Our microbiology and water-testing customers need a small incubator that stands on the bench and holds plates, dishes and flasks warm for days.
We want a natural convection type of about 30 litres, because moving air dries their cultures.

1. Volume is 3,000 a year. Factory cost should be no more than €650.
2. At least 28 litres inside. The shelf must fit at three heights, with 50 mm or more free above it at each. It takes at least four SBS plates (127.76 x 85.48 mm). A 250 ml flask, 150 mm tall, must fit somewhere.
3. A shelf carries 15 kg, and stays put unaided when drawn out by 100 mm.
4. Temperature can be set from 5 K above the room to at least 70 °C. No control fault may take the chamber's air above 110 °C.
5. Users must see the samples without letting the warm air out. Otherwise the samples stay dark.
6. Fresh air is set at the front, from shut to fully open. The outlet takes our customers' 50 mm extraction hose.
7. No more than 650 mm wide, 780 mm high and 650 mm deep, with handle and cord. No more than 55 kg, for two people to lift. It must not tip when open with a loaded shelf drawn out by 100 mm.
8. Opening and closing take one hand and no more than 40 N.
9. Spills are wiped up with water or 70% ethanol. The shelf goes through an autoclave at 121 °C.
10. 230 V, CEE 7/7 plug, no more than 10 A; an RJ45 network socket. It must pass IEC 61010-1 and 61010-2-010.

---

**What the brief loads**

With a full shelf at each of the three heights, 45 kg goes into the cabinet. The shelf itself sees 150 N, and I size it for 200 N. At 70 °C in a 20 °C room, roughly 1 m² of insulation 55 mm thick loses 0.04 x 1 x 50 / 0.055 = 36 W, so holding temperature takes little. Warming a load takes far more: 15 kg of watery samples going from 20 to 37 °C need 15 x 4.19 x 17 = 1,070 kJ. Without a fan, even heating has to come from the walls.

**Warm walls instead of a warm floor**

A single heater under the floor is cheapest. But 40 W through 0.1 m² of floor, at about 10 W/m²K, makes it 40 K hotter than the air. Spread over floor, ceiling and both sides (0.36 m²), the same heat needs about 11 K. A water jacket would be more even, but 24 mm of water round those four walls is 8.6 kg. With the jacket's own skin, and less the plates and clamps that it would save, that takes a 48 kg cabinet to about 55 kg. No slack is left, and a jacket can leak.

So each of the four walls gets a bought 400 W tubular heater. Together they draw 1600 / 230 = 7.0 A. They could warm the 15 kg load in 11 minutes, where one alone would need 45; in practice the air will be slower than either. The walls are 1 mm stainless 304, a poor conductor. A 3 mm aluminium 1050 plate behind each one conducts over forty times as well along its plane. A stainless hat section clamps heater and plate to four weld studs, and its brims hold the wool off the hot parts.

**A chamber that is also the shelf rack**

The chamber is 400 x 320 x 250 mm. Ribs 8 mm high, drawn into the walls at 80 mm pitch, carry the shelf. Separate rails would add parts and corners that trap spills. One rib shape serves all 36 ribs, so one small press tool does. The ribs take under 1 litre, which leaves about 31.

The shelf is a grid of 3 mm stainless wires on 8 mm rods. If a middle rod takes 73 of 200 N over 388 mm, it sees 73 x 388 / 8 / 50 = 71 MPa, and 304 yields at about 200. Two guards on the grid run under the ribs above, so the drawn shelf hangs on them and doesn't tip.

Each side has 66 mm of mineral wool. The width limit would allow about 99 mm, but that saves only some 2 W, so the case stays at 585 mm.

**Looking in without cooling down**

A double-glazed window of 0.13 m² loses about 0.13 x 3 x 50 = 20 W and lets light in all day. I use two doors: an insulated steel one, and behind it a 5 mm toughened pane on its own hinges. The pane closes on a silicone lip that it bends by 2.5 mm, and a spring catch at top and bottom holds it.

The outer door opens to 160 degrees and the glass to 105, so the shelf comes straight out.

**One bar, two hooks**

A single latch at mid-height would leave the door's corners 250 mm from the nearest hold. Two hooks, 240 mm above and below the middle, sit near the corners and keep the outer seal's lip bent by 3 mm. One aluminium bar turns both.

Each spring pushes with about 22 N, 20 mm from the pivot, and the bar sits 45 mm out. Unlatching therefore starts at 2 x 22 x 20 / 45 = 20 N and rises to an estimated 28 N over 14 degrees. The hook's face is square to the line from its pivot, so a pull on the door doesn't turn it. A 40 degree ramp lets the door be pushed shut; it rides on an 8 mm sleeve that turns on the keeper's pin. Housings, arms and keepers are glass-filled nylon, which suits their pivots and cored shapes.

**Fresh air that never meets the wool**

Room air enters two ducts under the cabinet, warms in a box welded to each side wall, and comes in through slots in the lowest ribs. It leaves high in the back through a stub 50 mm across, the hose's size. A geared stepper motor turns a flap in the stub, and its gearing holds the setting. A silicone disc on the flap's blade wipes the bore, and two staggered baffles of black silicone stand in the way of light from behind.

**Stopping a runaway**

With 1600 W on hand and under 50 W needed, a stuck control would overheat the chamber quickly. A separate capillary cut-out has its bulb in the chamber's air. It opens both of the heaters' supply wires at 100 °C and stays open until reset by hand. Bonding wires join the frame and all four heaters to earth.

**Sheet, plastic and price**

Large press dies don't pay at 3,000 a year. The case is cut by laser or turret and folded. Holes therefore stay clear of bends, and screw holes in 1 mm sheet get a plunged collar for thread. Front, side, top and wetted panels are 304. Base, rear panel and tray are galvanised steel, for cost. Panels of 1.5 mm would add about 2 m² x 0.5 mm x 7.9 = 8 kg and break the mass limit, so most are 1 mm.

Feet, bezel, knob and the nylon latch parts are moulded, with draft and even walls. The handle bar, glass hinges, glass edge strip, heat sink and plinth are sawn from extrusions. Both side panels are one part, turned over.

Heaters, Pt100 sensor, cut-out, motor, display, encoder, switch, wool and fasteners are bought.

**Order of assembly**

1. Weld frame, recess, chamber, stub and air boxes.
2. Fit heat plates, heaters, sensor, cut-out bulb, wool, base, baffles and flap drive.
3. Screw on the sides, keepers, hinge brackets and catches.
4. Fit the chamber seal, grid and glass door.
5. Build the outer door and hang it on two shoulder screws.
6. Add the feet, plinth and electrics tray, then the front panel, rear panel and lid.

**Check against the brief**

1. Cost: not costed, so €650 isn't shown; parts and labour have to be priced before release. Galvanised base, back and tray, ribs as shelf rails, shared parts and folded sheet serve it.
2. Room: met, with 31 litres and at least 51 mm of free height at each level; the top one has 58 mm. Higher up the back wall, the cut-out's bulb would leave only about 31 mm over the top shelf and its nut about 25, and the Pt100 sensor about 34 and 29. So both sit just under that shelf's deck, where pitch less deck less free height, 80 - 11 - 50, leaves 19 mm for the bulb's nut. It is set with a flat up, 16 mm high, as its corners would take 18.5. How both read there, against the air under the ceiling, is to be tested. Above the lowest level the free height is up to 218 mm, and tall flasks belong there, in front of the bulb and sensor, which leave about 51 + 80 = 131 mm below them. Four plates in two rows take 256 x 171 mm of a deck about 363 x 236.
3. Shelf: strength met by the sum above, for a load spread over it. At 100 mm out the guards are still under the ribs, so it stays put; with all 15 kg at its front edge it is to be tested. Beyond about 160 mm it needs a hand, or up to 15 kg drops out: a stop short of that is missing, and this holds up the release. The model below doesn't have it. A fixed stop in the guards' way would also keep the grid from going in, so it has to be worked out how one catches at all three heights, lets the grid in and is released by hand for cleaning.
4. Temperature: designed for 80 °C. The low end, and the overshoot after the cut-out opens at 100 °C, are to be tested. At 11 K for 40 W, walls fed with 1600 W head for some 440 K above the air, so the overshoot is likely to pass the 10 K allowed. The heat stored in heaters, plates and walls has to be worked out first, and the cut-out's setting or the heaters' power lowered to suit.
5. View: met. Darkness: to be tested. The outlet and its slots alone would let in a little light from behind, so two staggered black baffles stand in the stub, 23 mm apart, and each reaches 4 mm past its axis. A straight line past both edges is 4 + 64 x 8 / 23 = 26 mm off the axis at the stub's end, outside the bore's 23.5. Each baffle leaves 680 mm² open, and the slots have 656. The light that still glances past them off the stub's bright bore, and the air flow that they cost, are to be tested.
6. Air: full opening and the hose size are met, though only 17 mm of the stub stands out behind the cabinet to clamp a hose on. If a hose slips off that in a trial, the stub must be longer. Setting at the front is met, by the panel's knob and the flap's motor. "Shut": to be tested. The 45 mm blade alone would leave a 1 mm gap in its 47 mm bore, about 120 mm² beside the shaft; the silicone disc on it is 48 mm across and closes this. About 2 mm² at the disc's two flats and 8 mm² round the shaft in its holes stay open. So do the two inlets, 13 mm in bore: the air they exchange with the flap shut has to be measured, and if it is too much they need shutters. The flap shuts only if the motor can force the disc into the narrower bore, and its torque for this is to be tested.
7. Size: met at 585 x 710 mm, and under 590 mm deep from handle to hanging cord. Mass: met at 48 kg. Tipping: met. With both doors at 90 degrees, about 10 kg hangs 0.28 m and 3 kg hangs 0.18 m in front of the feet, 3.3 kg m in all. The other 35 kg, some 0.2 m behind the feet's front edge, give 7, and the drawn shelf's centre is still behind that edge.
8. One hand: met, as one bar turns both hooks and moves the door. Effort: to be tested. Unlatching is about 28 N. On bare pins, shutting would be about 35 N at friction 0.3, but could pass 60 N if the ramps ran dry at 0.5. So each 5 mm keeper pin carries a turning 8 mm sleeve: dry, it acts like 0.5 x 5 / 8 = 0.31, which makes about 36 N.
9. Cleaning: met for water, for the all-stainless grid, and for ethanol on steel, glass and silicone. Ethanol on the panel's and feet's plastics is to be tested. Bleach would pit 304, and the instructions have to rule it out.
10. Supply and sockets: met, at 7.0 A. The safety standards are to be tested.

design.py (build123d, millimetres) builds the pieces and their assembly, and ends with product, the parts list, where each made piece names the folder of its shop programs. Its other words: bodies: what moves as one, the first standing still; joins: how the copies of a body hold; joints: a tree, each at 0 in the pose drawn; after: joints that move first; holds_by: the pair that keeps a setting, or hand, or load; lifts_off: kept on by its weight, or free to be pulled out; loose: taken away before the rest moves; stops: copies that meet at the end of a range; followers: pushed along until they touch; springs: their two ends; cables: drawn only; order: each copy with the way it comes from, and how far; show: about six seconds of the product at work; comes_out: pulls right out; bends: pressed aside as the other moves; limbs: a latch, tab or flap that bends as part of its piece; carries: the load of its use; yearly: how many are made in a year; spec: the ratings, loads, sizes and flows of such a product. Part 1 of 3:

FILE: design.py
from math import cos, radians, sin, sqrt, tan

from build123d import *


WIDTH, HEIGHT, DEPTH = 585, 704, 434
HALF = WIDTH / 2
SKIN, PLATE, HEAVY = 1, 1.5, 3  # sheet gauges
UNDER, FRONT, MID = 30, 40, 284  # underside of the case, face of the frame, middle of door and chamber
SEAM, HEADER, REAR = 685, 547, DEPTH - 2 * SKIN
BEHIND, FOOT = FRONT + PLATE, UNDER - PLATE
TRAY, FRAME_TOP = 535, HEIGHT - 5.5
CLEAR, PILOT, COLLAR = 4, 2.7, 1  # holes for tapping screws 3.5, and the collar of a plunged one

# Chamber
ROOM_W, ROOM_H, ROOM_D, ROOM_R = 400, 320, 250, 12
RECESS_W, RECESS_H, MOUTH, RIM = 516, 428, 90, 5
BACK, WALL_D = MOUTH + ROOM_D, ROOM_D + RIM
WALL_Y, UPSTAND = BACK - WALL_D / 2, 13
RIB_PITCH, RIB_W, RIB_L, RIB_H, RIB_Y = 80, 42, 100, 8, 58
INLET_SLOT = (30, 5)
HEATER_D, HEATER_LEG, HEATER_LOOP, JACKET, WOOL_BACK = 6.5, 28, 95, 24, 392
HEATER_TAIL = WOOL_BACK + 16 - WALL_Y
HEAT_PLATE_W, SIDE_PLATE_W, HEAT_PLATE_L, SIDE_RISE = 340, 214, 230, 37
HEATER_STUDS, STUD_L = [(x, y) for x in (-50, 50) for y in (-55, 55)], 20  # on the flats between the ribs
VENT_Z, STUB_D, STUB_END, FLAP_Y = 408, 50, 450, 418  # stub and flap
MOTOR_X = 46.5
FLAP_ROD, FLAP_SPAN, FLAP_FLAT, FLAP_SET, BLADE_D = 12, (-STUB_D / 2 - 3, MOTOR_X - 3), 1, MOTOR_X - 7, 45
FLAP_SEAL_D, BAFFLE_LAP = 48, 4  # the disc bends in the bore; each baffle reaches so far past the stub's axis
AIR_BOX, AIR_Z, INLET_D, INLET_OFF, INLET_DROP = (228, 50), MID - 1.5 * RIB_PITCH, 15, 10.5, 4
INLET_L = AIR_Z - AIR_BOX[1] / 2 + SKIN - FOOT + INLET_DROP
SENSOR, BULB = (-75, 357), (-165, 357)  # just under the top shelf's deck, and over 50 above the next one
ROD, WIRE, GRID_D, GRID_DROP, GRID_BEND, WIRES, WIRE_PITCH = 8, 3, 232, 26, 12, 21, 18
GRID_W, WIRE_Z = ROOM_W - ROD - 4, (ROD + WIRE) / 2 - 0.048  # the welds set the wires down
GUARD_D, GUARD_BEND, GUARD_Y, GUARD_TOP = 6, 9, (8, 100), 11.5
GRID_Y, GRID_DRAWN = BACK - GRID_D / 2 - ROD / 2, 120  # drawn so far, the grid hangs by its guards under the ribs above
GRID_Z = MID - RIB_PITCH / 2 + RIB_W / 2 - (ROOM_W - GRID_W) / 2 + ROD / sqrt(2) + GRID_DROP

# Outer door and its hinges
DOOR_H, DOOR_T, DOOR_AJAR, DOOR_OPEN = 506, 31, 0.5, 160
PIVOT_X, PIVOT_Y, LEAF_HOLES = 280, 9, (28, 56)
LUG, LUG_W = [(-8.2, HEAVY), (-8.2, 8), (-15, 8), (-22, HEAVY)], 7
PIN_D, PIN_SEAT, PIN_THREAD, LEAF_BOSS, BUSH_D, END_PLAY = 8, 2, 6, (10, 8), 10, 0.5
BRACKET_X, BRACKET_Z = 193, DOOR_H / 2 + HEAVY + 1
PLUG_W, PLUG_H, PLUG_Y, PLUG_LIP, SEAL_FOOT = 452, 364, 58, 22, 1.5
DOOR_SEAL = (RECESS_W - 8, RECESS_H - 8)
DOOR_PRESS, GLASS_PRESS = 3, 2.5  # how far the seals' lips are bent

# Latches, about the arm's pivot
LATCH_X, LATCH_Y, LATCH_Z, THROW = -200, -8, 240, 14
ARM, ARM_ANGLE, ARM_DROP, BAR_W, BAR_T = 45, 32, 28, 26, 16
COVER_X, COVER_H, CHEEK, COVER_POSTS = (-91, 47), 32, 4, (-66, 41)
CATCH_PIN, SHANK, RAMP, SPRING_X, SPUR, SPRING_SEAT = Vector(-22, 51), -36, 40, 20, (10.5, 16), 40
KEEPER_X, KEEPER_SCREW, KEEPER_T, KEEPER_SEAT = -235, 34, 4.5, 1.5
ROLLER_D, ROLLER_L = 8, 6.5  # the sleeve that turns on the keeper's pin
HOOK_L, GUIDE_NOSE = CATCH_PIN.Y + 17, FRONT - KEEPER_T - LATCH_Y - 1  # pushed 1 past shut, the guide lands on the keeper
BAR_L, BAR_CLEAR, BAR_PILOT = 2 * (LATCH_Z - ARM_DROP), 3.2, 2.3

# Glass door
PANE_X, PANE_H, PANE_Y, PANE_T, PANE_R, ARRIS, GLASS_OPEN = (-244, 255), 414, 77, 5, 2, 0.5, 105
GLASS_X, GLASS_Y, CLAMP_W, CLAMP_H, CLAMP_SCREW, CLAMP_CHEEK, WASHER = 246, 66, 36, 37, -23, 6, 1.6
CLAMP_Z = RECESS_H / 2 - 2 * WASHER - CLAMP_H / 2
SLEEVE_D, PANE_HOLE, PAD_T, PAD_SET, KNUCKLE_BORE = 8, 8.2, 1.2, 1, 8.1  # the sleeve lets the pads be squeezed to PAD_SET
STRIKER_L, STRIKER_T, STRIKER_LAP = 58, 0.5, 5.5
CATCH_X, CATCH_T, CATCH_HOLES = -234, 0.4, [(-6, 7), (6, 7)]
CATCH_W, CATCH_ROOT, CATCH_TAIL, CATCH_FREE, CATCH_GIVE = 12, 13, 22, 4, 5  # the leaf sits bent by CATCH_FREE degrees, its preload

# Control panel, about the knob's axis
KNOB_Z, BEZEL_W, BEZEL_V, BEZEL_T, BOSS_D, LIP = 604, 470, (-8, 105), 16, 62, 24
FACE_W, FACE_V, FACE_T, FLOOR_Z = 447, (11.5, 101.5), 1.5, 12
SCREEN, SCREEN_AT = (95, 54), (-138, 67)
DISPLAY, DISPLAY_AT = (105.5, 67.2, 2.9), (-138, 64)
KEYS, KEY_PAD = [(x, v) for x in (-201, -75) for v in (53, 81)] + [(0, 87)], (10, 14)
BUTTON, BUTTON_AT, BUTTON_PROUD = (36, 11), (-189, 0.5), 1.5
KNOB_D, RING_BORE, RING_Z, KNOB_RIM = 47, 34, (22, 36), BEZEL_T + 1.5
BEZEL_POSTS = [(x, v) for x in (-226, 226) for v in (4, 76)] + [(-110, 4), (110, 4)]
CONTROL, CONTROL_AT, CONTROL_Z = (248, 62), (-96, 67), 5
CONTROL_HOLES = [(x, y) for x in (-118.5, -38, 118.5) for y in (-25.5, 25.5)]

# Electrics and feet
POWER, POWER_AT, PCB = (150, 90), (-120, 300, TRAY + 8), 1.6
POWER_HOLES = [(x, y) for x in (-69, 69) for y in (-39, 39)]
SINK_AT, GROMMETS, GROMMET_D = (10, 330), [(-120, 410), (90, 410)], 20
GLAND_X, NETWORK_X, SOCKET_Z, LIMITER = -200, 150, 620, (-215, 490)
TERMINALS, POLE_PITCH = {"mains": (-46, 33), "switch": (2, 33), "heaters": (26, 33), "triac": (56, 33), "control": (20, -38)}, 7.62
SOCKETS = {"sensor": (-95, 5), "knob": (-95, -15), "network": (-68, -15), "power": (-10, -15), "display": (40, -15), "flap": (75, -15)}
SINK_FINS, TRIAC_GRIP = (17, 24, 31, 38), 6
PLUG_AT = (20, 560, 18.4)
PLINTH_X, PLINTH_TOP = 150, [(3, 18), (36, 20), (FRONT, FOOT)]
FOOT_WALL, FOOT_LEG, FOOT_SCREW, FOOT_FAR = 3, 95, 13, 70

X, Y, Z = Vector(1, 0, 0), Vector(0, 1, 0), Vector(0, 0, 1)
BOTH = (-1, 1)
UP = (Align.CENTER, Align.CENTER, Align.MIN)
DOWN = (Align.CENTER, Align.CENTER, Align.MAX)
CUT = Mode.SUBTRACT


def at(x, y, z, axis=Z):
    return Plane((x, y, z), z_dir=axis).location


# Places
PANEL = Plane.XZ.location * Pos(0, KNOB_Z)
BOARD = PANEL * Pos(*CONTROL_AT, CONTROL_Z) * Rot(Y=180)
FLIP_SIDE = Pos(Z=UNDER + SEAM) * Rot(Y=180)
ROOF_WALLS = [Pos(0, WALL_Y, MID) * Rot(Y=a) * Pos(Z=-ROOM_H / 2) for a in (0, 180)]
SIDE_WALLS = [Pos(0, WALL_Y, MID) * Rot(Z=a) * Rot(Y=90) * Pos(Z=-ROOM_W / 2) for a in (0, 180)]
HEATERS = [Pos(0, WALL_Y, MID + SIDE_RISE * bool(a % 180)) * Rot(Y=a) * Pos(Z=SKIN + (ROOM_W if a % 180 else ROOM_H) / 2) for a in (0, 90, 180, 270)]
STUDS = [heater * Pos(x, y) for heater in HEATERS for x, y in HEATER_STUDS]
AIR_BOXES = [Pos(0, WALL_Y, AIR_Z) * Rot(Z=a) * Pos(ROOM_W / 2 + SKIN) for a in (180, 0)]
INLETS = [box * Pos(INLET_OFF, 0, FOOT - AIR_Z) for box in AIR_BOXES]
LATCHES = [Pos(LATCH_X, LATCH_Y, MID + s * LATCH_Z) for s in BOTH]
ARM_TURN = Rot(Z=-90 - ARM_ANGLE)
BAR_AT = Pos(LATCH_X, LATCH_Y, MID) * ARM_TURN * Pos(ARM)
KEEPERS = [Pos(KEEPER_X, FRONT, MID + s * LATCH_Z) for s in BOTH]
CLAMPS = [Pos(GLASS_X, GLASS_Y, MID + s * CLAMP_Z) for s in BOTH]
STRIKERS = [Pos(PANE_X[0], PANE_Y + PANE_T / 2, MID) * Rot(X=a) * Pos(Z=PANE_H / 2) for a in (180, 0)]
CATCHES = [Pos(CATCH_X, FRONT, MID) * Rot(Y=a) * Pos(Z=-RECESS_H / 2) for a in (0, 180)]
REAR_FEET = [Pos(s * (HALF - 1.5), REAR - 1) * Rot(Z=a) for s, a in ((-1, -90), (1, 180))]
STRUTS = [Pos(s * 165) for s in BOTH]
GRID = Pos(0, GRID_Y, GRID_Z)
FLAP = Pos(0, FLAP_Y, VENT_Z) * Rot(Y=90)
BAFFLES = [Pos(0, y, VENT_Z) * Rot(X=90) * Rot(Z=a) for y, a in ((363, 180), (389, 0))]  # the inner one is open above, the outer one below
EARTHS = [Pos(-230, 385, TRAY + SKIN), Pos(-230, 350, TRAY + SKIN), at(-245, BEHIND, 610, Y)]  # the cord's own stud, and two for bonding

# Screws, each at the face under its head
WELLS = [(-276.5, 58), (-276.5, 110), (-175, 55)]
FOOT_SCREWS = [at(s * x, y, FOOT - FOOT_WALL, -Z) for s in BOTH for x, y in [*WELLS, (HALF - 1.5 - FOOT_SCREW, REAR - 1 - FOOT_FAR)]]
HEEL_SCREWS = [at(s * (HALF - 1.5 - FOOT_FAR), REAR - 1 - FOOT_SCREW, FOOT - FOOT_WALL, -Z) for s in BOTH]
PLINTH_SCREWS = [at(s * 100, 54, FOOT - 2.5, -Z) for s in BOTH]
STRUT_SCREW = at(0, BACK + 16, FOOT, -Z)
STRUT_SCREWS = [strut * STRUT_SCREW for strut in STRUTS]
SIDE_SCREWS = [at(s * 283, FRONT, z, -Y) for s in BOTH for z in range(80, 636, 185)]
REAR_SCREWS = [at(s * 283, REAR + SKIN, z, Y) for s in BOTH for z in (80, (UNDER + SEAM) / 2, 635)]
REAR_SCREWS += [at(s * 150, REAR + SKIN, z, Y) for z in (40, TRAY + 12) for s in BOTH]
LID_SCREWS = [at(s * 200, DEPTH, 694, Y) for s in BOTH]
TRAY_SCREWS = [at(x, BEHIND + SKIN, 557, Y) for x in (-240, 120, 240)]
HEADER_SCREWS = [at(s * 250, BEHIND, 694, Y) for s in BOTH]
BEZEL_SCREWS = [PANEL * at(x, v, -SKIN, -Z) for x, v in BEZEL_POSTS]
BOARD_SCREWS = [BOARD * Pos(x, y, PCB) for x, y in CONTROL_HOLES]
SWITCH_SCREWS = [PANEL * Pos(*BUTTON_AT) * Pos(s * 10) for s in BOTH]
KEEPER_SCREWS = [keeper * at(s * KEEPER_SCREW, -KEEPER_SEAT, 0, -Y) for keeper in KEEPERS for s in BOTH]
CATCH_SCREWS = [catch * Pos(x, y, CATCH_T) for catch in CATCHES for x, y in CATCH_HOLES]
PANE_SCREWS = [clamp * at(CLAMP_SCREW, PANE_Y + PANE_T + PAD_SET + HEAVY - GLASS_Y, 0, Y) for clamp in CLAMPS]
BRACKET_HOLES = [at(x, FRONT - HEAVY, MID + s * LATCH_Z, -Y) for s in BOTH for x in (208, 262)]
BRACKET_SCREWS = [Pos(Z=END_PLAY * (k > 1)) * hole for k, hole in enumerate(BRACKET_HOLES)]
LEAF_SCREWS = [at(PIVOT_X - x, PIVOT_Y, MID + s * (DOOR_H / 2 + HEAVY), s * Z) for s in BOTH for x in LEAF_HOLES]
PIVOTS = [at(PIVOT_X, PIVOT_Y, MID + s * (DOOR_H / 2 + HEAVY), s * Z) for s in BOTH]
GLASS_PIVOTS = [at(GLASS_X, GLASS_Y, MID + s * RECESS_H / 2, -s * Z) for s in BOTH]
LINER_SCREWS = [at(s * 284, DOOR_T, MID + z, Y) for s in BOTH for z in (-210, -70, 70, 210)]
COVER_SCREWS = [latch * at(x, DOOR_T - LATCH_Y, 0, Y) for latch in LATCHES for x in COVER_POSTS]
PLUG_SCREWS = [at(x, DOOR_T + SEAL_FOOT + SKIN, MID + s * (PLUG_H / 2 + 12), Y) for s in BOTH for x in (-212, 0, 212)]
PLUG_SCREWS += [at(s * (PLUG_W / 2 + 12), DOOR_T + SEAL_FOOT + SKIN, MID, Y) for s in BOTH]
PLATE_SCREWS = [at(s * 200, PLUG_Y + SKIN, MID + k * z, Y) for s in BOTH for k in BOTH for z in (124, 156)]
BAR_SCREWS = [BAR_AT * at(-BAR_T / 2, 0, s * (BAR_L / 2 - 8), -X) for s in BOTH]
STUB_SCREWS = [at(0, y, VENT_Z + STUB_D / 2 + PLATE) for y in (401, FLAP_Y - 0.75)]  # the second one is the flap's stop
STUB_SCREWS += [at(-STUB_D / 2 - PLATE, STUB_SCREWS[0].position.Y, VENT_Z, -X)]
MOTOR_SCREWS = [at(MOTOR_X + 1, FLAP_Y - 8, VENT_Z + s * 17.5, X) for s in BOTH]
BLADE_SCREWS = [FLAP * at(0, 2, s * 12, Y) for s in BOTH]
TRIAC_SCREWS = [at(SINK_AT[0], SINK_AT[1] + s * 15, TRAY + SKIN + TRIAC_GRIP) for s in BOTH]
NETWORK_SCREWS = [at(NETWORK_X + s * 15, REAR + SKIN, SOCKET_Z, Y) for s in BOTH]
STANDOFFS = [Pos(*POWER_AT) * Pos(x, y, -8) for x, y in POWER_HOLES]


def holes(places, d, reach=8):
    with Locations(*places):
        Cylinder(d / 2, 2 * reach, mode=CUT)


def plunged(places, depth):
    """Tapping holes in the 1 mm sheet that begins so deep under the heads; each has a collar on the far side"""
    with Locations(*[place * Pos(Z=-depth - SKIN) for place in places]):
        Cylinder((PILOT + SKIN) / 2, COLLAR, align=DOWN)
    holes(places, PILOT)


def slab(x, y, z, mode=Mode.ADD):
    """A box between two values of each of x, y and z."""
    with Locations((min(x), min(y), min(z))):
        return Box(*(abs(b - a) for a, b in (x, y, z)), align=Align.MIN, mode=mode)


def section(plane, points, t, radius):
    """The cut through a sheet whose middle runs through points."""
    with BuildSketch(plane) as cut:
        with BuildLine():
            FilletPolyline(*points, radius=radius)
        trace(line_width=t)
    return cut.sketch


def folded(plane, points, span, t, inside=1):
    """A strip over span across plane, bent at an inside radius of so many thicknesses."""
    with BuildPart() as strip:
        extrude(section(plane.offset(span[0]), points, t, (inside + 0.5) * t), span[1] - span[0], dir=plane.z_dir)
    return strip.part


def pan(plane, w, h, t, right=None, high=None, left=None, low=None):
    """A folded tray, w x h outside, its outer face on plane. An edge is (depth, lip, length); a negative lip turns outward."""
    edges = [right, high, left, low]
    reach = [size / 2 - 2 * t * bool(edge) for size, edge in zip((w, h, w, h), edges)]
    with BuildPart() as tray:
        slab((-reach[2], reach[0]), (-reach[3], reach[1]), (0, t))
        for k, (depth, lip, length) in ((k, edge) for k, edge in enumerate(edges) if edge):
            side, wall = Plane.XZ.rotated((0, 0, 90 * k)), reach[k] + 1.5 * t
            span = (-length / 2, length / 2) if length else (-reach[(k + 1) % 4], reach[k - 1])
            end = [(wall, depth - t / 2), (wall + t / 2 - lip, depth - t / 2)] if lip else [(wall, depth)]
            add(folded(side, [(reach[k] - t, t / 2), (wall, t / 2), *end], span, t))
            if not length and edges[k - 1] and edges[(k + 1) % 4]:  # the wall runs on to close the corners
                with Locations(side):
                    slab((wall - t / 2, wall + t / 2), (2 * t, depth - 2 * t * bool(lip)), (span[0] - 0.8 * t, span[1] + 0.8 * t))
    return plane * tray.part


def turned(*profile):
    """A solid of revolution about z, from (radius, z) points."""
    with BuildPart() as piece:
        with BuildSketch(Plane.XZ):
            Polygon(*profile, align=None)
        revolve()
    return piece.part


def prism(plane, points, span):
    with BuildPart() as piece:
        with BuildSketch(plane.offset(span[0])):
            Polygon(*points, align=None)
        extrude(amount=span[1] - span[0], dir=plane.z_dir)
    return piece.part


def drafted(plane, w, h, r, depth, draft=1):
    """A block of w x h with corners r on plane, which narrows as it leaves the plane."""
    with BuildPart() as block:
        with BuildSketch(plane):
            RectangleRounded(w, h, r) if r else Rectangle(w, h)
        extrude(amount=depth, taper=draft)
    return block.part


def blend(*levels):
    """A ruled solid through outlines, each (plane, points)."""
    with BuildPart() as piece:
        for plane, points in levels:
            with BuildSketch(plane):
                Polygon(*points, align=None)
        loft(ruled=True)
    return piece.part


def ring(profile, w, h, r):
    """A profile of (distance outside, z) points, led round a rounded rectangle."""
    with BuildPart() as piece:
        for turn, (a, b) in enumerate([(w, h), (h, w)] * 2):
            place = Rot(Z=90 * turn) * Pos(a / 2 - r, b / 2 - r)
            with BuildSketch(Plane(place * Plane.XZ.location)) as cut:
                Polygon(*[(r + u, z) for u, z in profile], align=None)
            revolve(axis=Axis(place.position, Z), revolution_arc=90)
            extrude(cut.sketch, b - 2 * r, dir=Plane(place).y_dir * -1)
    return piece.part


# ---- Case


def make_frame():
    with BuildPart() as frame:
        add(pan(Plane((0, FRONT, (UNDER + FRAME_TOP) / 2), -X, Y), WIDTH - 1, FRAME_TOP - UNDER, PLATE, low=(26, 0, 530)))
        with BuildSketch(Plane.XZ.offset(-FRONT)):
            with Locations((0, MID)):
                Rectangle(RECESS_W, RECESS_H)
            with Locations((-90, 635)):  # way for the panel's wires
                RectangleRounded(260, 100, 10)
            with Locations(*[(KEEPER_X, MID + s * LATCH_Z) for s in BOTH]):
                Rectangle(50, 14.6)
        extrude(amount=-PLATE, mode=CUT)
        holes(SIDE_SCREWS + TRAY_SCREWS + HEADER_SCREWS, CLEAR)
        holes(KEEPER_SCREWS + FOOT_SCREWS + PLINTH_SCREWS, PILOT)
        holes(BRACKET_SCREWS, 5.4)
        holes(EARTHS[2:], 4)
    return frame.part


def make_side_panel():
    """The left one; turned over, it is the right one."""
    with BuildPart() as side:
        upright, level = (18, 0, 0), (25, 0, REAR - BEHIND - 4 * SKIN)
        add(pan(Plane((-HALF, (BEHIND + REAR) / 2, (UNDER + SEAM) / 2), Y, X), REAR - BEHIND, SEAM - UNDER, SKIN, upright, level, upright, level))
        feet = FOOT_SCREWS + [FLIP_SIDE * screw for screw in FOOT_SCREWS]
        for screws, depth in ((feet, FOOT_WALL + PLATE), (SIDE_SCREWS, PLATE), (REAR_SCREWS, SKIN)):
            plunged([screw for screw in screws if screw.position.X < level[0] - HALF], depth)
    return side.part


def make_lid():
    with BuildPart() as lid:
        skirt = (HEIGHT - SEAM, 0, 0)
        add(pan(Plane((0, (BEHIND + DEPTH) / 2, HEIGHT), X, -Z), WIDTH, DEPTH - BEHIND, SKIN, *[(HEIGHT - SEAM, 12, 0), skirt] * 2))
        holes(LID_SCREWS, CLEAR)
        holes(HEADER_SCREWS, 7.5)  # the front skirt hooks over these heads
    return lid.part


def make_base():
    with BuildPart() as base:
        add(pan(Plane((0, (BEHIND + REAR) / 2, FOOT)), WIDTH - 4, REAR - BEHIND, PLATE, high=(22, 0, 530)))
        holes(FOOT_SCREWS + PLINTH_SCREWS + STRUT_SCREWS, CLEAR)
        holes(HEEL_SCREWS + REAR_SCREWS, PILOT)
        holes(INLETS, GROMMET_D)
    return base.part


def make_rear_panel():
    with BuildPart() as rear:
        with BuildSketch(Plane.XZ.offset(-REAR)):
            with Locations((0, (UNDER + HEIGHT - 3) / 2)):
                Rectangle(WIDTH - 3, HEIGHT - 3 - UNDER)
            with Locations(*[(s * HALF, HEIGHT) for s in BOTH]):
                Rectangle(28, 2 * (HEIGHT - SEAM + 1), mode=CUT)
            for x, z, d in ((0, VENT_Z, STUB_D + 2), (GLAND_X, SOCKET_Z, 16.2), (*LIMITER, 10.2)):
                with Locations((x, z)):
                    Circle(d / 2, mode=CUT)
            with Locations((NETWORK_X, SOCKET_Z)):
                Rectangle(17, 15, mode=CUT)
            with Locations((0, 570), (0, 665)), GridLocations(50, 8, 7, 2):
                SlotOverall(40, 3, mode=CUT)
        extrude(amount=-SKIN)
        holes(REAR_SCREWS + NETWORK_SCREWS, CLEAR)
        plunged(LID_SCREWS, SKIN)
    return rear.part


def make_tray():
    with BuildPart() as tray:
        add(pan(Plane((0, (BEHIND + REAR) / 2, TRAY)), 532, REAR - BEHIND, SKIN, high=(22, 0, 0), low=(32, 0, 0)))
        holes(TRAY_SCREWS, CLEAR)
        plunged(REAR_SCREWS[-2:], SKIN)
        plunged(TRIAC_SCREWS, TRIAC_GRIP)
        holes(STANDOFFS, 4.2)
        holes(EARTHS[:2], 4)
        holes([at(x, y, TRAY) for x, y in GROMMETS], GROMMET_D)
    return tray.part


def make_header():
    with BuildPart() as header:
        add(pan(Plane((0, 0, (HEADER + HEIGHT) / 2), -X, Y), WIDTH, HEIGHT - HEADER, SKIN, *[(FRONT, 0, 0), (FRONT, 17, 0)] * 2))
        with BuildSketch(Plane(PANEL)):  # openings behind the bezel
            with Locations((-95, 62)):
                RectangleRounded(220, 56, 5)
            Circle(10)
            with Locations(BUTTON_AT):
                Circle(4)
        extrude(amount=-SKIN, mode=CUT)
        holes(BEZEL_SCREWS, CLEAR)
        holes(SWITCH_SCREWS, 3.4)
        plunged(TRAY_SCREWS, SKIN + PLATE)
        plunged(HEADER_SCREWS, PLATE)
    return header.part


def foot_outline(long, short, wide, leg, z, inset=0):
    """An L with its corner at the origin; its sides lean in by 3 degrees toward the bench, the short leg's end by 14."""
    side, end = inset + (FOOT - z) * 0.05, inset + (FOOT - z) * 0.25
    tip = long - (end if long == short else side)
    return Plane.XY.offset(z), [(side, side), (tip, side), (tip, wide - side), (leg - side, wide - side), (leg - side, short - end), (side, short - end)]


def screw_wells(places):
    with Locations(*places):
        Cone(7.5, 7, FOOT, align=UP)
        Cone(4.6, 4.1, FOOT - FOOT_WALL, align=UP, mode=CUT)
        Cylinder(CLEAR / 2, FOOT, align=UP, mode=CUT)


def make_rear_foot():
    size = (FOOT_LEG, FOOT_LEG, 26, 26)
    with BuildPart() as foot:
        add(blend(*[foot_outline(*size, z) for z in (0, FOOT)]))
        add(blend(*[foot_outline(*size, z, FOOT_WALL) for z in (FOOT_WALL, FOOT)]), mode=CUT)
        screw_wells([(FOOT_SCREW, FOOT_FAR), (FOOT_FAR, FOOT_SCREW)])
    return foot.part


def make_left_foot():
    """The front foot, with its end of the plinth."""
    corner = Pos(1 - HALF, PLINTH_TOP[0][0])
    size = (HALF - 1 - PLINTH_X, 140, 67, 30)
    with BuildPart() as foot:
        add(corner * blend(*[foot_outline(*size, z) for z in (0, FOOT)]))
        add(prism(Plane.YZ, [*PLINTH_TOP, (PLINTH_TOP[0][0], FOOT)], (-HALF, 0)), mode=CUT)
        well = corner * blend(*[foot_outline(*size, z, FOOT_WALL) for z in (FOOT_WALL, FOOT)])
        add(well - prism(Plane.YZ, [(0, 0), (FRONT + 3, 0), (FRONT + 2, FOOT), (0, FOOT)], (-HALF, 0)), mode=CUT)
        add(drafted(Plane(((1 - HALF - PLINTH_X) / 2, 23, 0)), size[0] - 8, 32, 2, 16), mode=CUT)
        screw_wells(WELLS)
    return foot.part


def make_right_foot():
    return mirror(make_left_foot(), Plane.YZ)


def make_plinth():
    (nose, low), (heel, high), _ = PLINTH_TOP
    outline = [(nose + 1.4, 0), (nose + 0.5, low), (heel, high), (FRONT, FOOT), (68, FOOT), (68, FOOT - 2.5), (FRONT + 1.6, FOOT - 2.5), (heel + 1.6, high - 2.4), (nose + 3.1, low - 2.3), (nose + 3.9, 0)]
    with BuildPart() as plinth:
        add(prism(Plane.YZ, outline, (0.2 - PLINTH_X, PLINTH_X - 0.2)))
        holes(PLINTH_SCREWS, CLEAR)
    return plinth.part


# ---- Chamber


def make_mouth():
    """Its four corners are welded shut and dressed when it is welded in; they are drawn with their reliefs"""
    with BuildPart() as mouth:
        add(pan(Plane((0, MOUTH + SKIN, MID), X, -Y), RECESS_W + 2 * SKIN, RECESS_H + 2 * SKIN, SKIN, *[(MOUTH + SKIN - BEHIND, 0, 0)] * 4))
        with BuildSketch(Plane.XZ.offset(-MOUTH)), Locations((0, MID)):
            RectangleRounded(ROOM_W + 2 * SKIN + 0.2, ROOM_H + 2 * SKIN + 0.2, ROOM_R + SKIN)
        extrude(amount=-SKIN, mode=CUT)
        holes(GLASS_PIVOTS, 8.7)
        plunged(CATCH_SCREWS, CATCH_T)
    return mouth.part


def rib():
    """One drawn rib, with flanks at 45 degrees; the chamber's face is z = 0."""
    root, mid = RIB_W / 2 - 0.2, -SKIN / 2
    with BuildPart() as piece:
        cut = section(Plane.XZ.offset((RIB_L - RIB_W) / 2), [(0, mid + RIB_H), (root - RIB_H, mid + RIB_H), (root, mid), (RIB_W / 2 + 3, mid)], SKIN, 3)
        extrude(cut, RIB_L - RIB_W, dir=Y)
        revolve(cut, Axis((0, (RIB_W - RIB_L) / 2, 0), -Z), 180)
        add(piece.part.rotate(Axis.Z, 180))
    return piece.part


def ribbed(blank, rows):
    with BuildPart() as wall:
        add(blank)
        with BuildSketch(), GridLocations(RIB_PITCH, 2 * RIB_Y, rows, 2):
            SlotOverall(RIB_L + 4, RIB_W + 4, rotation=90)
        extrude(amount=-SKIN, mode=CUT)
        shape = rib()
        with GridLocations(RIB_PITCH, 2 * RIB_Y, rows, 2):
            add(shape)
    return wall.part


def make_chamber_floor():
    """Turned over, it is the ceiling."""
    x, z = (ROOM_W + SKIN) / 2, -SKIN / 2
    with BuildPart() as channel:
        extrude(section(Plane.XZ, [(-x, UPSTAND), (-x, z), (x, z), (x, UPSTAND)], SKIN, ROOM_R + SKIN / 2), WALL_D / 2, both=True)
    return ribbed(channel.part, 5)


def make_chamber_side(slotted=True):
    with BuildPart() as sheet:
        Box(ROOM_H - 2 * UPSTAND, WALL_D, SKIN, align=DOWN)
    with BuildPart() as side:
        add(ribbed(sheet.part, 4))
        if slotted:  # fresh air comes in through the lowest ribs
            with BuildSketch(), Locations(*[(1.5 * RIB_PITCH, s * RIB_Y) for s in BOTH]):
                SlotOverall(*INLET_SLOT, rotation=90)
            extrude(amount=RIB_H, mode=CUT)
    return side.part


def make_chamber_back():
    with BuildPart() as back:
        with BuildSketch():
            RectangleRounded(ROOM_W + 2 * SKIN, ROOM_H + 2 * SKIN, ROOM_R + SKIN)
            with Locations((0, VENT_Z - MID)), GridLocations(0, 6, 1, 6):
                SlotOverall(32, 3.5, mode=CUT)
            for x, z, d in ((*SENSOR, 8.2), (*BULB, 10.2)):
                with Locations((x, z - MID)):
                    Circle(d / 2, mode=CUT)
        extrude(amount=SKIN)
    return back.part


def make_strut():
    y, z = BACK + SKIN + PLATE / 2, UNDER + PLATE / 2
    with BuildPart() as strut:
        add(folded(Plane.YZ, [(y, MID - ROOM_H / 2 + 30), (y, z), (y + 26, z)], (-30, 30), PLATE))
        holes([STRUT_SCREW], PILOT)
    return strut.part


def tube(d, bore, length):
    return turned((bore / 2, 0), (d / 2, 0), (d / 2, length), (bore / 2, length))


def make_air_box():
    """Welded over the lowest ribs and at its corners, it warms the fresh air and keeps it from the wool"""
    with BuildPart() as box:
        add(pan(Plane((JACKET, 0, 0), Y, -X), *AIR_BOX, SKIN, *[(JACKET, 0, 0)] * 4))
        holes([(INLET_OFF, 0, -AIR_BOX[1] / 2)], INLET_D + 0.1)
    return box.part


def make_inlet_duct():
    return tube(INLET_D, INLET_D - 2, INLET_L)


def make_stub():
    with BuildPart() as stub:
        add(at(0, BACK + SKIN, VENT_Z, Y) * tube(STUB_D, STUB_D - 2 * PLATE, STUB_END - BACK - SKIN))
        holes([FLAP], FLAP_ROD + 0.2, STUB_D)
        holes(STUB_SCREWS, PILOT)
    return stub.part


def make_flap_shaft():
    (start, end), r = FLAP_SPAN, FLAP_ROD / 2
    with BuildPart() as shaft:
        add(turned((0, start), (r, start), (r, end), (2.55, end), (2.55, end - 10), (0, end - 11.5)))
        slab((-r, r), (FLAP_FLAT, r), (-BLADE_D / 2 - 0.5, BLADE_D / 2 + 0.5), CUT)
        holes([FLAP.inverse() * screw for screw in BLADE_SCREWS], 3)
        holes([at(0, r, FLAP_SET, Y)], 3, r)
    return shaft.part


def make_flap_blade():
    with BuildPart() as blade:
        with BuildSketch():
            Circle(BLADE_D / 2)
            with GridLocations(24, 0, 2, 1):
                Circle(1.7, mode=CUT)
        extrude(amount=SKIN)
    return blade.part


def make_flap_seal():
    """Bonded on the blade, it wipes the stub's bore; its two flats clear the shaft's round ends"""
    with BuildPart() as seal:
        with BuildSketch():
            Circle(FLAP_SEAL_D / 2)
            Rectangle(BLADE_D + 0.8, FLAP_SEAL_D, mode=Mode.INTERSECT)
            with GridLocations(24, 0, 2, 1):  # round the screws' heads
                Circle(3.3, mode=CUT)
        extrude(amount=SKIN)
    return seal.part


def make_baffle():
    """Two of them, staggered in the stub, leave no straight way for light"""
    with BuildPart() as baffle:
        with BuildSketch():
            Circle(STUB_D / 2 - PLATE - 0.05)
            with Locations((0, -BAFFLE_LAP)):
                Rectangle(STUB_D, STUB_D, align=DOWN[1:], mode=CUT)
        extrude(amount=HEAVY)
    return baffle.part


def make_motor_bracket():
    """It sits on the top and on the far side of the stub"""
    x, r = MOTOR_X - PLATE / 2, (STUB_D + PLATE) / 2
    with BuildPart() as bracket:
        add(folded(Plane.XZ, [(-10, VENT_Z + r), (x, VENT_Z + r), (x, VENT_Z - 26)], (-FLAP_Y - 10, -WOOL_BACK), PLATE))
        add(folded(Plane.XZ, [(-r, VENT_Z - 8), (-r, VENT_Z + r), (0, VENT_Z + r)], (9 - FLAP_Y, -WOOL_BACK), PLATE))
        holes(STUB_SCREWS, CLEAR)
        holes(MOTOR_SCREWS, PILOT)
        holes([FLAP * Pos(Z=x)], 9.4)
    return bracket.part


def make_heat_plate(width=HEAT_PLATE_W):
    """It bridges the ribs and spreads a heater's 400 W over the wall"""
    with BuildPart() as plate:
        with BuildSketch():
            RectangleRounded(width, HEAT_PLATE_L, 5)
            with Locations(*HEATER_STUDS):
                Circle(3.5, mode=CUT)
        extrude(amount=HEAVY)
    return plate.part


def make_side_heat_plate():
    return make_heat_plate(SIDE_PLATE_W)


def make_heater_bar():
    """A hat section: drawn down 0.2 to the spacers, its floor presses the heater on its plate; its brims hold the wool off"""
    x, low, high = 3 * HEATER_LEG + 7, HEAVY + HEATER_D + PLATE / 2, JACKET - PLATE / 2
    with BuildPart() as bar:
        add(folded(Plane.XZ, [(-x - 15, high), (-x, high), (-x, low), (x, low), (x, high), (x + 15, high)], (-HEATER_LOOP - 10, HEATER_LOOP + 10), PLATE))
        holes([(*stud, low) for stud in HEATER_STUDS], 5)
    return bar.part


def wire(d, points, radius):
    with BuildPart() as piece:
        with BuildLine() as path:
            FilletPolyline(*points, radius=radius)
        with BuildSketch(Plane(points[0], z_dir=Vector(points[1]) - Vector(points[0]))):
            Circle(d / 2)
        sweep(path=path.line)
    return piece.part


GRID_HALF = [(0.1, GRID_D / 2, 0), (GRID_W / 2, GRID_D / 2, 0), (GRID_W / 2, GRID_D / 2, -GRID_DROP), (GRID_W / 2, -GRID_D / 2, -GRID_DROP), (GRID_W / 2, -GRID_D / 2, 0)]
GRID_LOOP = GRID_HALF + [(-x, y, z) for x, y, z in GRID_HALF[::-1]]
GRID_GUARD = [(0, GUARD_Y[k], z) for k, z in ((0, ROD / 2 - GRID_DROP), (0, GUARD_TOP), (1, GUARD_TOP), (1, ROD / 2 - GRID_DROP))]
GRID_BOW = [(s * GRID_W / 2, 0, z) for s, z in ((-1, ROD / 2 - GRID_DROP), (-1, 0), (1, 0), (1, ROD / 2 - GRID_DROP))]


def make_grid_frame():
    return wire(ROD, GRID_LOOP, GRID_BEND)


def make_grid_rod():
    return wire(ROD, GRID_BOW, GRID_BEND)


def make_grid_guard():
    """It runs close under the ribs above and bridges the gap between them, so the drawn grid can't tip"""
    return wire(GUARD_D, GRID_GUARD, GUARD_BEND)


def make_grid_wire():
    return turned((0, 0), (WIRE / 2, 0), (WIRE / 2, GRID_D + 4), (0, GRID_D + 4))


def make_chamber_seal():
    """Its foot is bonded round the chamber's rim and stands proud of it, as the glass's stop; the glass bends its lip."""
    tip = MOUTH - PANE_Y - PANE_T + GLASS_PRESS
    profile = [(0, 0), (7, 0), (17, tip - 0.7), (17, tip), (16.2, tip), (7, 1.5), (4.2, 1.5), (4, RIM + 1), (0, RIM + 1)]
    return ring(profile, ROOM_W + 2 * SKIN, ROOM_H + 2 * SKIN, ROOM_R + SKIN)


# ---- Glass door


def make_pane():
    with BuildPart() as pane:
        with BuildSketch(), Locations((sum(PANE_X) / 2, 0)):
            RectangleRounded(PANE_X[1] - PANE_X[0], PANE_H, PANE_R)
        extrude(amount=PANE_T)
        chamfer(pane.edges().filter_by(Plane.XY), ARRIS)
        holes([(GLASS_X + CLAMP_SCREW, s * CLAMP_Z) for s in BOTH], PANE_HOLE)
    return pane.part


def make_glass_hinge():
    """A loose plate clamps the pane to its cheek; its rib meets the frame's edge when the glass stands open."""
    back, end = PANE_Y - GLASS_Y - PAD_SET, CLAMP_SCREW - CLAMP_W / 2
    front, stop = back - CLAMP_CHEEK, Vector(RECESS_W / 2 - GLASS_X, FRONT - GLASS_Y).rotate(Axis.Z, -GLASS_OPEN).Y
    with BuildPart() as hinge:
        with BuildSketch() as cut:
            Polygon((end, front), (-32, front), (-32, stop), (-27.2, stop), (-27.2, front), (5, front), (5, back), (end, back), align=None)
            Circle(7.5)
            fillet(cut.vertices().filter_by_position(Axis.Y, front - 0.1, back + 0.1), 0.5)
            Circle(KNUCKLE_BORE / 2, mode=CUT)
        extrude(amount=CLAMP_H / 2, both=True)
        holes([at(CLAMP_SCREW, back, 0, Y)], 4)
    return hinge.part


def make_glass_plate():
    with BuildPart() as plate:
        with BuildSketch():
            RectangleRounded(CLAMP_W, CLAMP_W, 3)
            Circle(2.25, mode=CUT)
        extrude(amount=HEAVY)
    return plate.part


def make_glass_pad():
    with BuildPart() as pad:
        with BuildSketch():
            RectangleRounded(CLAMP_W, 28, 2)
            Circle(PANE_HOLE / 2, mode=CUT)
        extrude(amount=PAD_T)
    return pad.part


CHANNEL = [(-1, -1), (17, -1), (17, 0), (0, 0), (0, PANE_T), (17, PANE_T), (17, PANE_T + 1), (-1, PANE_T + 1)]
STRIP = [(-2.5, -17), (5, -17), (5, -15.5), (-1, -15.5), (-1, -2.5), (18, -2.5), (18, -1), (-1, -1), (-1, PANE_T + 1), (18, PANE_T + 1), (18, PANE_T + 2.5), (-2.5, PANE_T + 2.5)]
STRIP_L = PANE_H - 2 * STRIKER_LAP - 1


def make_glass_channel():
    return prism(Plane.XY, CHANNEL, (-STRIP_L / 2, STRIP_L / 2))


def make_glass_strip():
    return prism(Plane.XY, STRIP, (-STRIP_L / 2, STRIP_L / 2))


def make_glass_striker():
    """A clip, bonded over the pane's edge, on which the catch rides."""
    y, z = (PANE_T + STRIKER_T) / 2, 1.5 * STRIKER_T
    return folded(Plane.YZ, [(-y, -STRIKER_LAP), (-y, z), (y, z), (y, -STRIKER_LAP)], (0, STRIKER_L), STRIKER_T)


def make_glass_catch():
    """A leaf whose hump the striker rides over; its sloping tail presses on the striker's front corner and holds the glass on its seal."""
    z, slope = CATCH_T / 2, X.rotate(Axis.Z, -CATCH_TAIL)
    seat = Vector(PANE_Y + STRIKER_T - FRONT, (RECESS_H - PANE_H) / 2) + slope.cross(Z) * (2 * STRIKER_T + z)
    with BuildPart() as catch:
        add(folded(Plane.YZ, [(2.5, z), (CATCH_ROOT + 1, z), seat - slope * 2.5, seat + slope * 3.5], (-CATCH_W / 2, CATCH_W / 2), CATCH_T, 4))
        slab((-11, 11), (2.5, 12), (0, CATCH_T))
        holes(CATCH_HOLES, CLEAR)
    return catch.part


# ---- Outer door


def make_door_skin():
    with BuildPart() as skin:
        deep = DOOR_T - SKIN
        add(pan(Plane((0, 0, MID), -X, Y), WIDTH, DOOR_H, SKIN, *[(deep, 16, 0), (deep, 0, 0)] * 2))
        for latch in LATCHES:  # behind the latch covers
            with Locations(latch):
                slab((-40, 33), (0, 12), (-4, 4), CUT)
                holes([at(x, -LATCH_Y, 0, Y) for x in COVER_POSTS], 8.4, 2)
        plunged(LINER_SCREWS, SKIN)
        holes(LEAF_SCREWS, 6.4)
        holes(PIVOTS, LEAF_BOSS[0] + 0.8)
    return skin.part


def make_door_liner():
    with BuildPart() as liner:
        with BuildSketch(Plane.XZ.offset(-DOOR_T)):
            with Locations((0, MID)):
                RectangleRounded(WIDTH - 4 * SKIN, DOOR_H - 1, 3)
            with Locations(*[(LATCH_X - 10, MID + s * LATCH_Z) for s in BOTH]):
                Rectangle(84.6, 15.6, mode=CUT)
        extrude(amount=SKIN)
        holes(LINER_SCREWS + COVER_SCREWS, CLEAR)
        plunged(PLUG_SCREWS, SKIN + SEAL_FOOT)
    return liner.part


def make_door_plug():
    with BuildPart() as plug:
        add(pan(Plane((0, PLUG_Y, MID), X, -Y), PLUG_W, PLUG_H, SKIN, *[(PLUG_Y - DOOR_T - SEAL_FOOT, -PLUG_LIP, 0)] * 4))
        slab((-180, 180), (0, PLUG_Y), (MID - 136, MID + 136), CUT)  # breaks the heat's path
        holes(PLUG_SCREWS, CLEAR)
        plunged(PLATE_SCREWS, SKIN)
    return plug.part


def make_door_plate():
    with BuildPart() as plate:
        with BuildSketch(Plane.XZ.offset(-PLUG_Y)), Locations((0, MID)):
            RectangleRounded(PLUG_W - 30, PLUG_H - 30, 3)
        extrude(amount=-SKIN)
        holes(PLATE_SCREWS, CLEAR)
    return plate.part


def make_door_seal():
    """The plug's flange squeezes its foot down to the spacers; its lip lies on the frame, outside the recess's corners."""
    tip, foot, (w, h) = FRONT - DOOR_T + DOOR_PRESS, SEAL_FOOT + 0.25, DOOR_SEAL
    with BuildPart() as seal:
        with BuildSketch(Plane.XZ.offset(-DOOR_T)), Locations((0, MID)):
            RectangleRounded(w, h, 6)
            RectangleRounded(PLUG_W + 2, PLUG_H + 2, 2, mode=CUT)
        extrude(amount=-foot)
        add(at(0, DOOR_T, MID, Y) * ring([(0, 0), (1.5, 0), (14, tip - 0.9), (14, tip), (13.2, tip), (0, foot)], h, w, 6))
        holes(PLUG_SCREWS, 8.4)
    return seal.part


def make_upper_bracket():
    """The leaf's lug lies flat on its shoulder when the door stands open."""
    z, right = MID + BRACKET_Z, HALF - 0.5
    opened = Pos(PIVOT_X, PIVOT_Y) * Rot(Z=DOOR_OPEN)
    heel, way = (opened * Pos(0, -LUG_W / 2)).position, -opened.x_axis.direction
    with BuildPart() as bracket:
        y = FRONT - HEAVY / 2
        add(folded(Plane.YZ, [(y, MID + LATCH_Z - 10), (y, z + HEAVY / 2), (22, z + HEAVY / 2)], (BRACKET_X, right), HEAVY))
        with BuildSketch(Plane.XY.offset(z)):
            Polygon((PIVOT_X - 7.5, PIVOT_Y), heel, heel + way * (right - heel.X) / way.X, (right, 22), (PIVOT_X - 20, 22), (PIVOT_X - 7.5, 17), align=None)
            with Locations((PIVOT_X, PIVOT_Y)):
                Circle(7.5)
        extrude(amount=HEAVY)
        holes(BRACKET_HOLES, 4.5)
        holes(PIVOTS, BUSH_D)
    return bracket.part


def make_lower_bracket():
    return mirror(make_upper_bracket(), Plane.XY.offset(MID))


def make_hinge_leaf(drilled=True):
    with BuildPart() as leaf:
        with BuildSketch():
            with Locations((8.5, 0)):
                RectangleRounded(LEAF_HOLES[1] + 16, 17, 4, align=(Align.MAX, Align.CENTER))
            with Locations(*[(-x, 0) for x in LEAF_HOLES]):
                Circle(2.75, mode=CUT)
        extrude(amount=HEAVY)
        add(prism(Plane.XZ, LUG, (-LUG_W / 2, LUG_W / 2)))
        Cylinder(LEAF_BOSS[0] / 2, LEAF_BOSS[1], align=DOWN)
        holes([(0, 0)], PIN_THREAD if drilled else 4, LEAF_BOSS[1])
        if drilled:  # the pin's shoulder sits in a seat over its thread
            holes([(0, 0, HEAVY)], PIN_D, PIN_SEAT)
    return leaf.part


def hook_slot():
    return drafted(Plane((0.8, -LATCH_Y, 0), X, -Y), 25.6, 4.9, 0, 2.4, 3)

def make_upper_cover(drilled=True):
    """The latch housing: it wraps the door's corner and carries the arm between two cheeks."""
    skin, (left, right) = -LATCH_Y, COVER_X
    face = Plane(((left + right) / 2, skin, 0), X, -Y)
    with BuildPart() as cover:
        add(drafted(face, right - left, COVER_H, 2, 20))
        with BuildSketch(Plane.XY.offset(-COVER_H)) as plan:
            Polygon((left, skin), (left, 4), (-22, 4), (-10, -11.5), (10, -11.5), (25, 4), (right, 4), (right, skin), align=None)
            fillet(plan.vertices().filter_by_position(Axis.X, -30, 30), 11)
        extrude(amount=2 * COVER_H, mode=Mode.INTERSECT)
        add(drafted(Plane((-2.3, skin - 1.1, 0), X, -Y), 28.4, COVER_H - 2 * CHEEK - 0.2, 0, 22, -0.5), mode=CUT)
        add(hook_slot(), mode=CUT)
        for s in BOTH:  # cored out from behind
            add(blend(*[(Plane.XZ.offset(-y), [(14.4 + d, s * (3 + d)), (x, s * (3 + d)), (x, s * (12.9 - d)), (14.4 + d, s * (12.9 - d))]) for y, x, d in ((skin, 22, 0), (5, 21.9, 0.1), (-2.5, 16, 0.2))]), mode=CUT)
        add(drafted(Plane(((left + right) / 2, skin, 14.55), X, Y), right - left - 2, 2.9, 0, DOOR_T - 1, 0.5))
        slab((SPRING_X - 4, SPRING_X + 4), (skin, SPUR[0]), (-1.5, 1.5))  # the hook's rest
        for x in COVER_POSTS:
            with Locations(at(x, skin, 0, Y)):
                Cone(3.9, 3.6, DOOR_T - 3, align=UP)
                Cone(1.2, 1.5, DOOR_T - 3, align=UP, mode=CUT)
        if drilled:
            holes([(0, 0)], 5.1, COVER_H)  # the pin's hole runs through both cheeks
    return cover.part


def make_lower_cover(drilled=True):
    with BuildPart() as cover:
        add(mirror(make_upper_cover(drilled), Plane.XY))
        add(drafted(Plane((20.5, 5, 0), X, -Y), 5, 4.2, 0, 12, -1), mode=CUT)  # the notch beside the arm
    return cover.part


HUB = COVER_H / 2 - CHEEK - 0.3
ARM_UNDER = [(-30, -HUB), (12, -HUB), (ARM - BAR_T / 2 - 1, -10), (ARM - BAR_T / 2, -ARM_DROP), (90, -ARM_DROP)]


def arm_pocket():
    """The hollow for the hook's tang, drawn by a side core; two ribs hold the hook at mid-height."""
    with BuildPart() as pocket:
        add(blend(*[(Plane.YZ.offset(u), [(-w, low), (w, low), (w, high), (-w, high)]) for u, w, low, high in ((-40, 7.5, -8.2, 8.3), (2, 7.1, -7.7, 7.7), (46.5, 6.5, -6, -3.9))]))
        for s in BOTH:
            add(blend(*[(Plane.YZ.offset(u), [(-w, s * z), (w, s * z), (w, s * 9), (-w, s * 9)]) for u, w, z in ((-7, 0.7, 1.95), (47, 1.2, 1.45))]), mode=CUT)
    return pocket.part


def make_upper_arm(drilled=True):
    """Along x from its pivot; the leg plugs into the bar."""
    far = ARM + BAR_T / 2
    with BuildPart() as arm:
        for z, nose, wide in ((-ARM_DROP, far, BAR_W), (HUB, far - 4.5, 20)):
            with BuildSketch(Plane.XY.offset(z)), Locations((nose, 0)):
                RectangleRounded(nose + 5, wide, 3.5, align=(Align.MAX, Align.CENTER))
        loft()
        add(prism(Plane.XZ, [(-5, HUB), (-5, 11.5), (far, -3), (far, HUB)], (-20, 20)), mode=CUT)
        fillet(arm.faces().sort_by(Axis.Z)[-1].edges(), 2)
        add(prism(Plane.XZ, [*ARM_UNDER[:4], (-30, -ARM_DROP)], (-20, 20)), mode=CUT)
        with Locations((0, 0, -HUB)):
            Cone(11.2, 10.8, 2 * HUB, align=UP)
            add(prism(Plane.XZ, [(-20, 0), (0, 0), (0.4, 2 * HUB), (-20, 2 * HUB)], (-20, 20)), mode=CUT)
            Cone(6.7, 6.3, 2 * HUB, align=UP)
        add(drafted(Plane((ARM, 0, -ARM_DROP), X, -Z), BAR_T - 3.1, BAR_W - 3.1, 3.5, 15, 0.5))
        for s in BOTH:
            add(drafted(Plane((ARM - 0.6, s * 5.9, -ARM_DROP - 15)), 8.6, 6.7, 1, ARM_DROP + 7, 0.5), mode=CUT)
        add(drafted(Plane((ARM - BAR_T / 2 - 1, 0, -ARM_DROP)), 4.6, 6, 0, ARM_DROP - 9, 0.6), mode=CUT)
        add(arm_pocket(), mode=CUT)
        if drilled:
            holes([(0, 0)], 4.97, HUB)
            holes([at(ARM, 0, -ARM_DROP - 8, X)], BAR_PILOT)
    return arm.part


def make_lower_arm(drilled=True):
    return mirror(make_upper_arm(drilled), Plane.XY)


def make_bar():
    with BuildPart() as bar:
        with BuildSketch():
            RectangleRounded(BAR_T, BAR_W, 4)
            RectangleRounded(BAR_T - 3, BAR_W - 3, 2.5, mode=CUT)
        extrude(amount=BAR_L / 2, both=True)
        holes([BAR_AT.inverse() * screw for screw in BAR_SCREWS], BAR_CLEAR, 3)
    return bar.part


def make_hook():
    """Its face is square to the line from the pivot, so a pull on the door doesn't turn it; its ramp lets the door be pushed shut."""
    out = CATCH_PIN.normalized()
    face, along = CATCH_PIN + out * (ROLLER_D / 2 + 0.05), out.cross(Z)
    root, tip = face - along * 5, face + along * 5
    nose = tip + (along + out) * 1.5
    lead = nose.X - (HOOK_L - nose.Y) * tan(radians(RAMP))
    with BuildPart() as hook:
        with BuildSketch() as plan:
            Polygon((-5, 0), (7, 0), (7, SPUR[0]), (SPRING_X + 5, SPUR[0]), (SPRING_X + 5, SPUR[1]), (SPRING_X + 2.8, SPUR[1]), (SPRING_X + 2, SPUR[1] + 4), (SPRING_X - 2, SPUR[1] + 4), (SPRING_X - 2.8, SPUR[1]),
                    (14, SPUR[1]), (root.X, 33), root, tip, nose, (lead, HOOK_L), (SHANK, HOOK_L), (SHANK, 25), (-5, 12.5), align=None)
            fillet(plan.vertices().filter_by(lambda v: v.X < -30 or v.Y == 33), 3)
            with Locations(ARM_TURN * Pos(7)):
                SlotCenterToCenter(14, 13.6)
            Circle(5.03 / 2, mode=CUT)
        extrude(amount=HEAVY / 2, both=True)
    return hook.part


def make_latch_spring():
    return tube(9, 7, SPRING_SEAT - SPUR[1])


def make_hook_guide():
    """It lines the hook's slot in the door, ends the throw, seats the spring and stops the door."""
    liner = DOOR_T - SKIN - LATCH_Y
    stop = (SHANK - GUIDE_NOSE * sin(radians(THROW))) / cos(radians(THROW))
    with BuildPart() as guide:
        add(drafted(Plane((sum(COVER_POSTS) / 2, liner - 2, 0), X, Y), COVER_POSTS[1] - COVER_POSTS[0] + 12, 19, 3, 2))
        add(drafted(Plane((-10, liner, 0), X, Y), 84, 15, 1, GUIDE_NOSE - liner))
        add(drafted(Plane((-10, liner - 2, 0), X, Y), 80, 11, 1, SPRING_SEAT + 2 - liner), mode=CUT)
        slab((stop, -14), (liner, 50), (-2.4, 2.4), CUT)
        with Locations(at(SPRING_X, SPRING_SEAT, 0, -Y)):
            Cone(3.2, 2.6, 4, align=UP)
        holes([at(x, liner, 0, Y) for x in COVER_POSTS], CLEAR)
    return guide.part


def make_keeper(drilled=True):
    """Its screws are sunk; the frame's edge covers both ends of its pin."""
    screws = [at(s * KEEPER_SCREW, -KEEPER_SEAT, 0, -Y) for s in BOTH]
    with BuildPart() as keeper:
        add(drafted(Plane((0, 0, 0), X, -Y), 82, 20, 2, KEEPER_T))
        add(drafted(Plane((0, 0, 0), X, Y), 49.4, 14.2, 1, 27, 0.7))
        add(drafted(Plane((0, -KEEPER_T, 0), X, Y), 44.6, 7, 1, KEEPER_T + 24, 0.7), mode=CUT)
        holes(screws, CLEAR)
        with Locations(*screws):
            Cone(3.7, 3.8, KEEPER_T - KEEPER_SEAT, align=UP, mode=CUT)
        if drilled:
            holes([(LATCH_X + CATCH_PIN.X - KEEPER_X, LATCH_Y + CATCH_PIN.Y - FRONT)], 4.97)
    return keeper.part


# ---- Control panel


def drains():
    """Notches in the bezel's lower rim"""
    return [drafted(Plane((s * 160, BEZEL_V[0], 0)), 8, 8, 0, 1) for s in BOTH]


def make_bezel():
    (low, high), wall = BEZEL_V, 2.5
    back, top = Plane((0, (low + high) / 2, -LIP)), HEIGHT - KNOB_Z + 0.1
    with BuildPart() as bezel:
        add(drafted(back, BEZEL_W + 1, high - low + 1, 5, LIP + BEZEL_T))
        fillet(bezel.edges().group_by(Axis.Z)[-1], 2)
        Cone(BOSS_D / 2 + 0.3, BOSS_D / 2, BEZEL_T, align=UP)
        add(prism(Plane.YZ, [(-50, 0), (top, 0), (top + 1.3, -LIP), (-50, -LIP)], (-HALF, HALF)), mode=CUT)
        add(drafted(back, BEZEL_W + 1 - 2 * wall, high - low + 1 - 2 * wall, 2.5, LIP + FLOOR_Z), mode=CUT)
        Cone(BOSS_D / 2 + 0.3 - wall, BOSS_D / 2 - wall, FLOOR_Z + 1, align=UP, mode=CUT)
        extrude(Pos(Z=BEZEL_T) * face_outline(0.2), -FACE_T, mode=CUT)
        with Locations(*BEZEL_POSTS):
            Cone(3.4, 3.6, FLOOR_Z, align=UP)
            Cone(1.45, 1.3, FLOOR_Z, align=UP, mode=CUT)
        with Locations(*[(CONTROL_AT[0] - x, CONTROL_AT[1] + y, CONTROL_Z) for x, y in CONTROL_HOLES]):
            Cone(3.4, 3.55, FLOOR_Z - CONTROL_Z, align=UP)
            Cone(1.45, 1.35, 8.5, align=UP, mode=CUT)
        add(drains(), mode=CUT)
        seat = Plane((*DISPLAY_AT, FLOOR_Z), X, -Z)  # a rim locates the display, and two ribs the encoder
        add(drafted(seat, DISPLAY[0] + 3.4, DISPLAY[1] + 3.4, 1.5, 2.5))
        add(drafted(seat, DISPLAY[0] + 0.4, DISPLAY[1] + 0.4, 0, 2.5, -1), mode=CUT)
        for s in BOTH:
            add(drafted(Plane((s * 6.9, 0, FLOOR_Z + 1), X, -Z), 1.5, 10, 0, 3))
        with BuildSketch(Plane.XY.offset(FLOOR_Z)):
            with Locations(SCREEN_AT):
                RectangleRounded(SCREEN[0] + 0.6, SCREEN[1] + 0.6, 0.5)
            with Locations(BUTTON_AT):
                RectangleRounded(*BUTTON, 1.5)
            Circle(3.6)
        extrude(amount=BEZEL_T, taper=-1, mode=CUT)
    return bezel.part


def face_outline(gap=0):
    with BuildSketch() as outline:
        with Locations((0, sum(FACE_V) / 2)):
            RectangleRounded(FACE_W + 2 * gap, FACE_V[1] - FACE_V[0] + 2 * gap, 2)
        Circle(BOSS_D / 2 - gap, mode=CUT)
    return outline.sketch
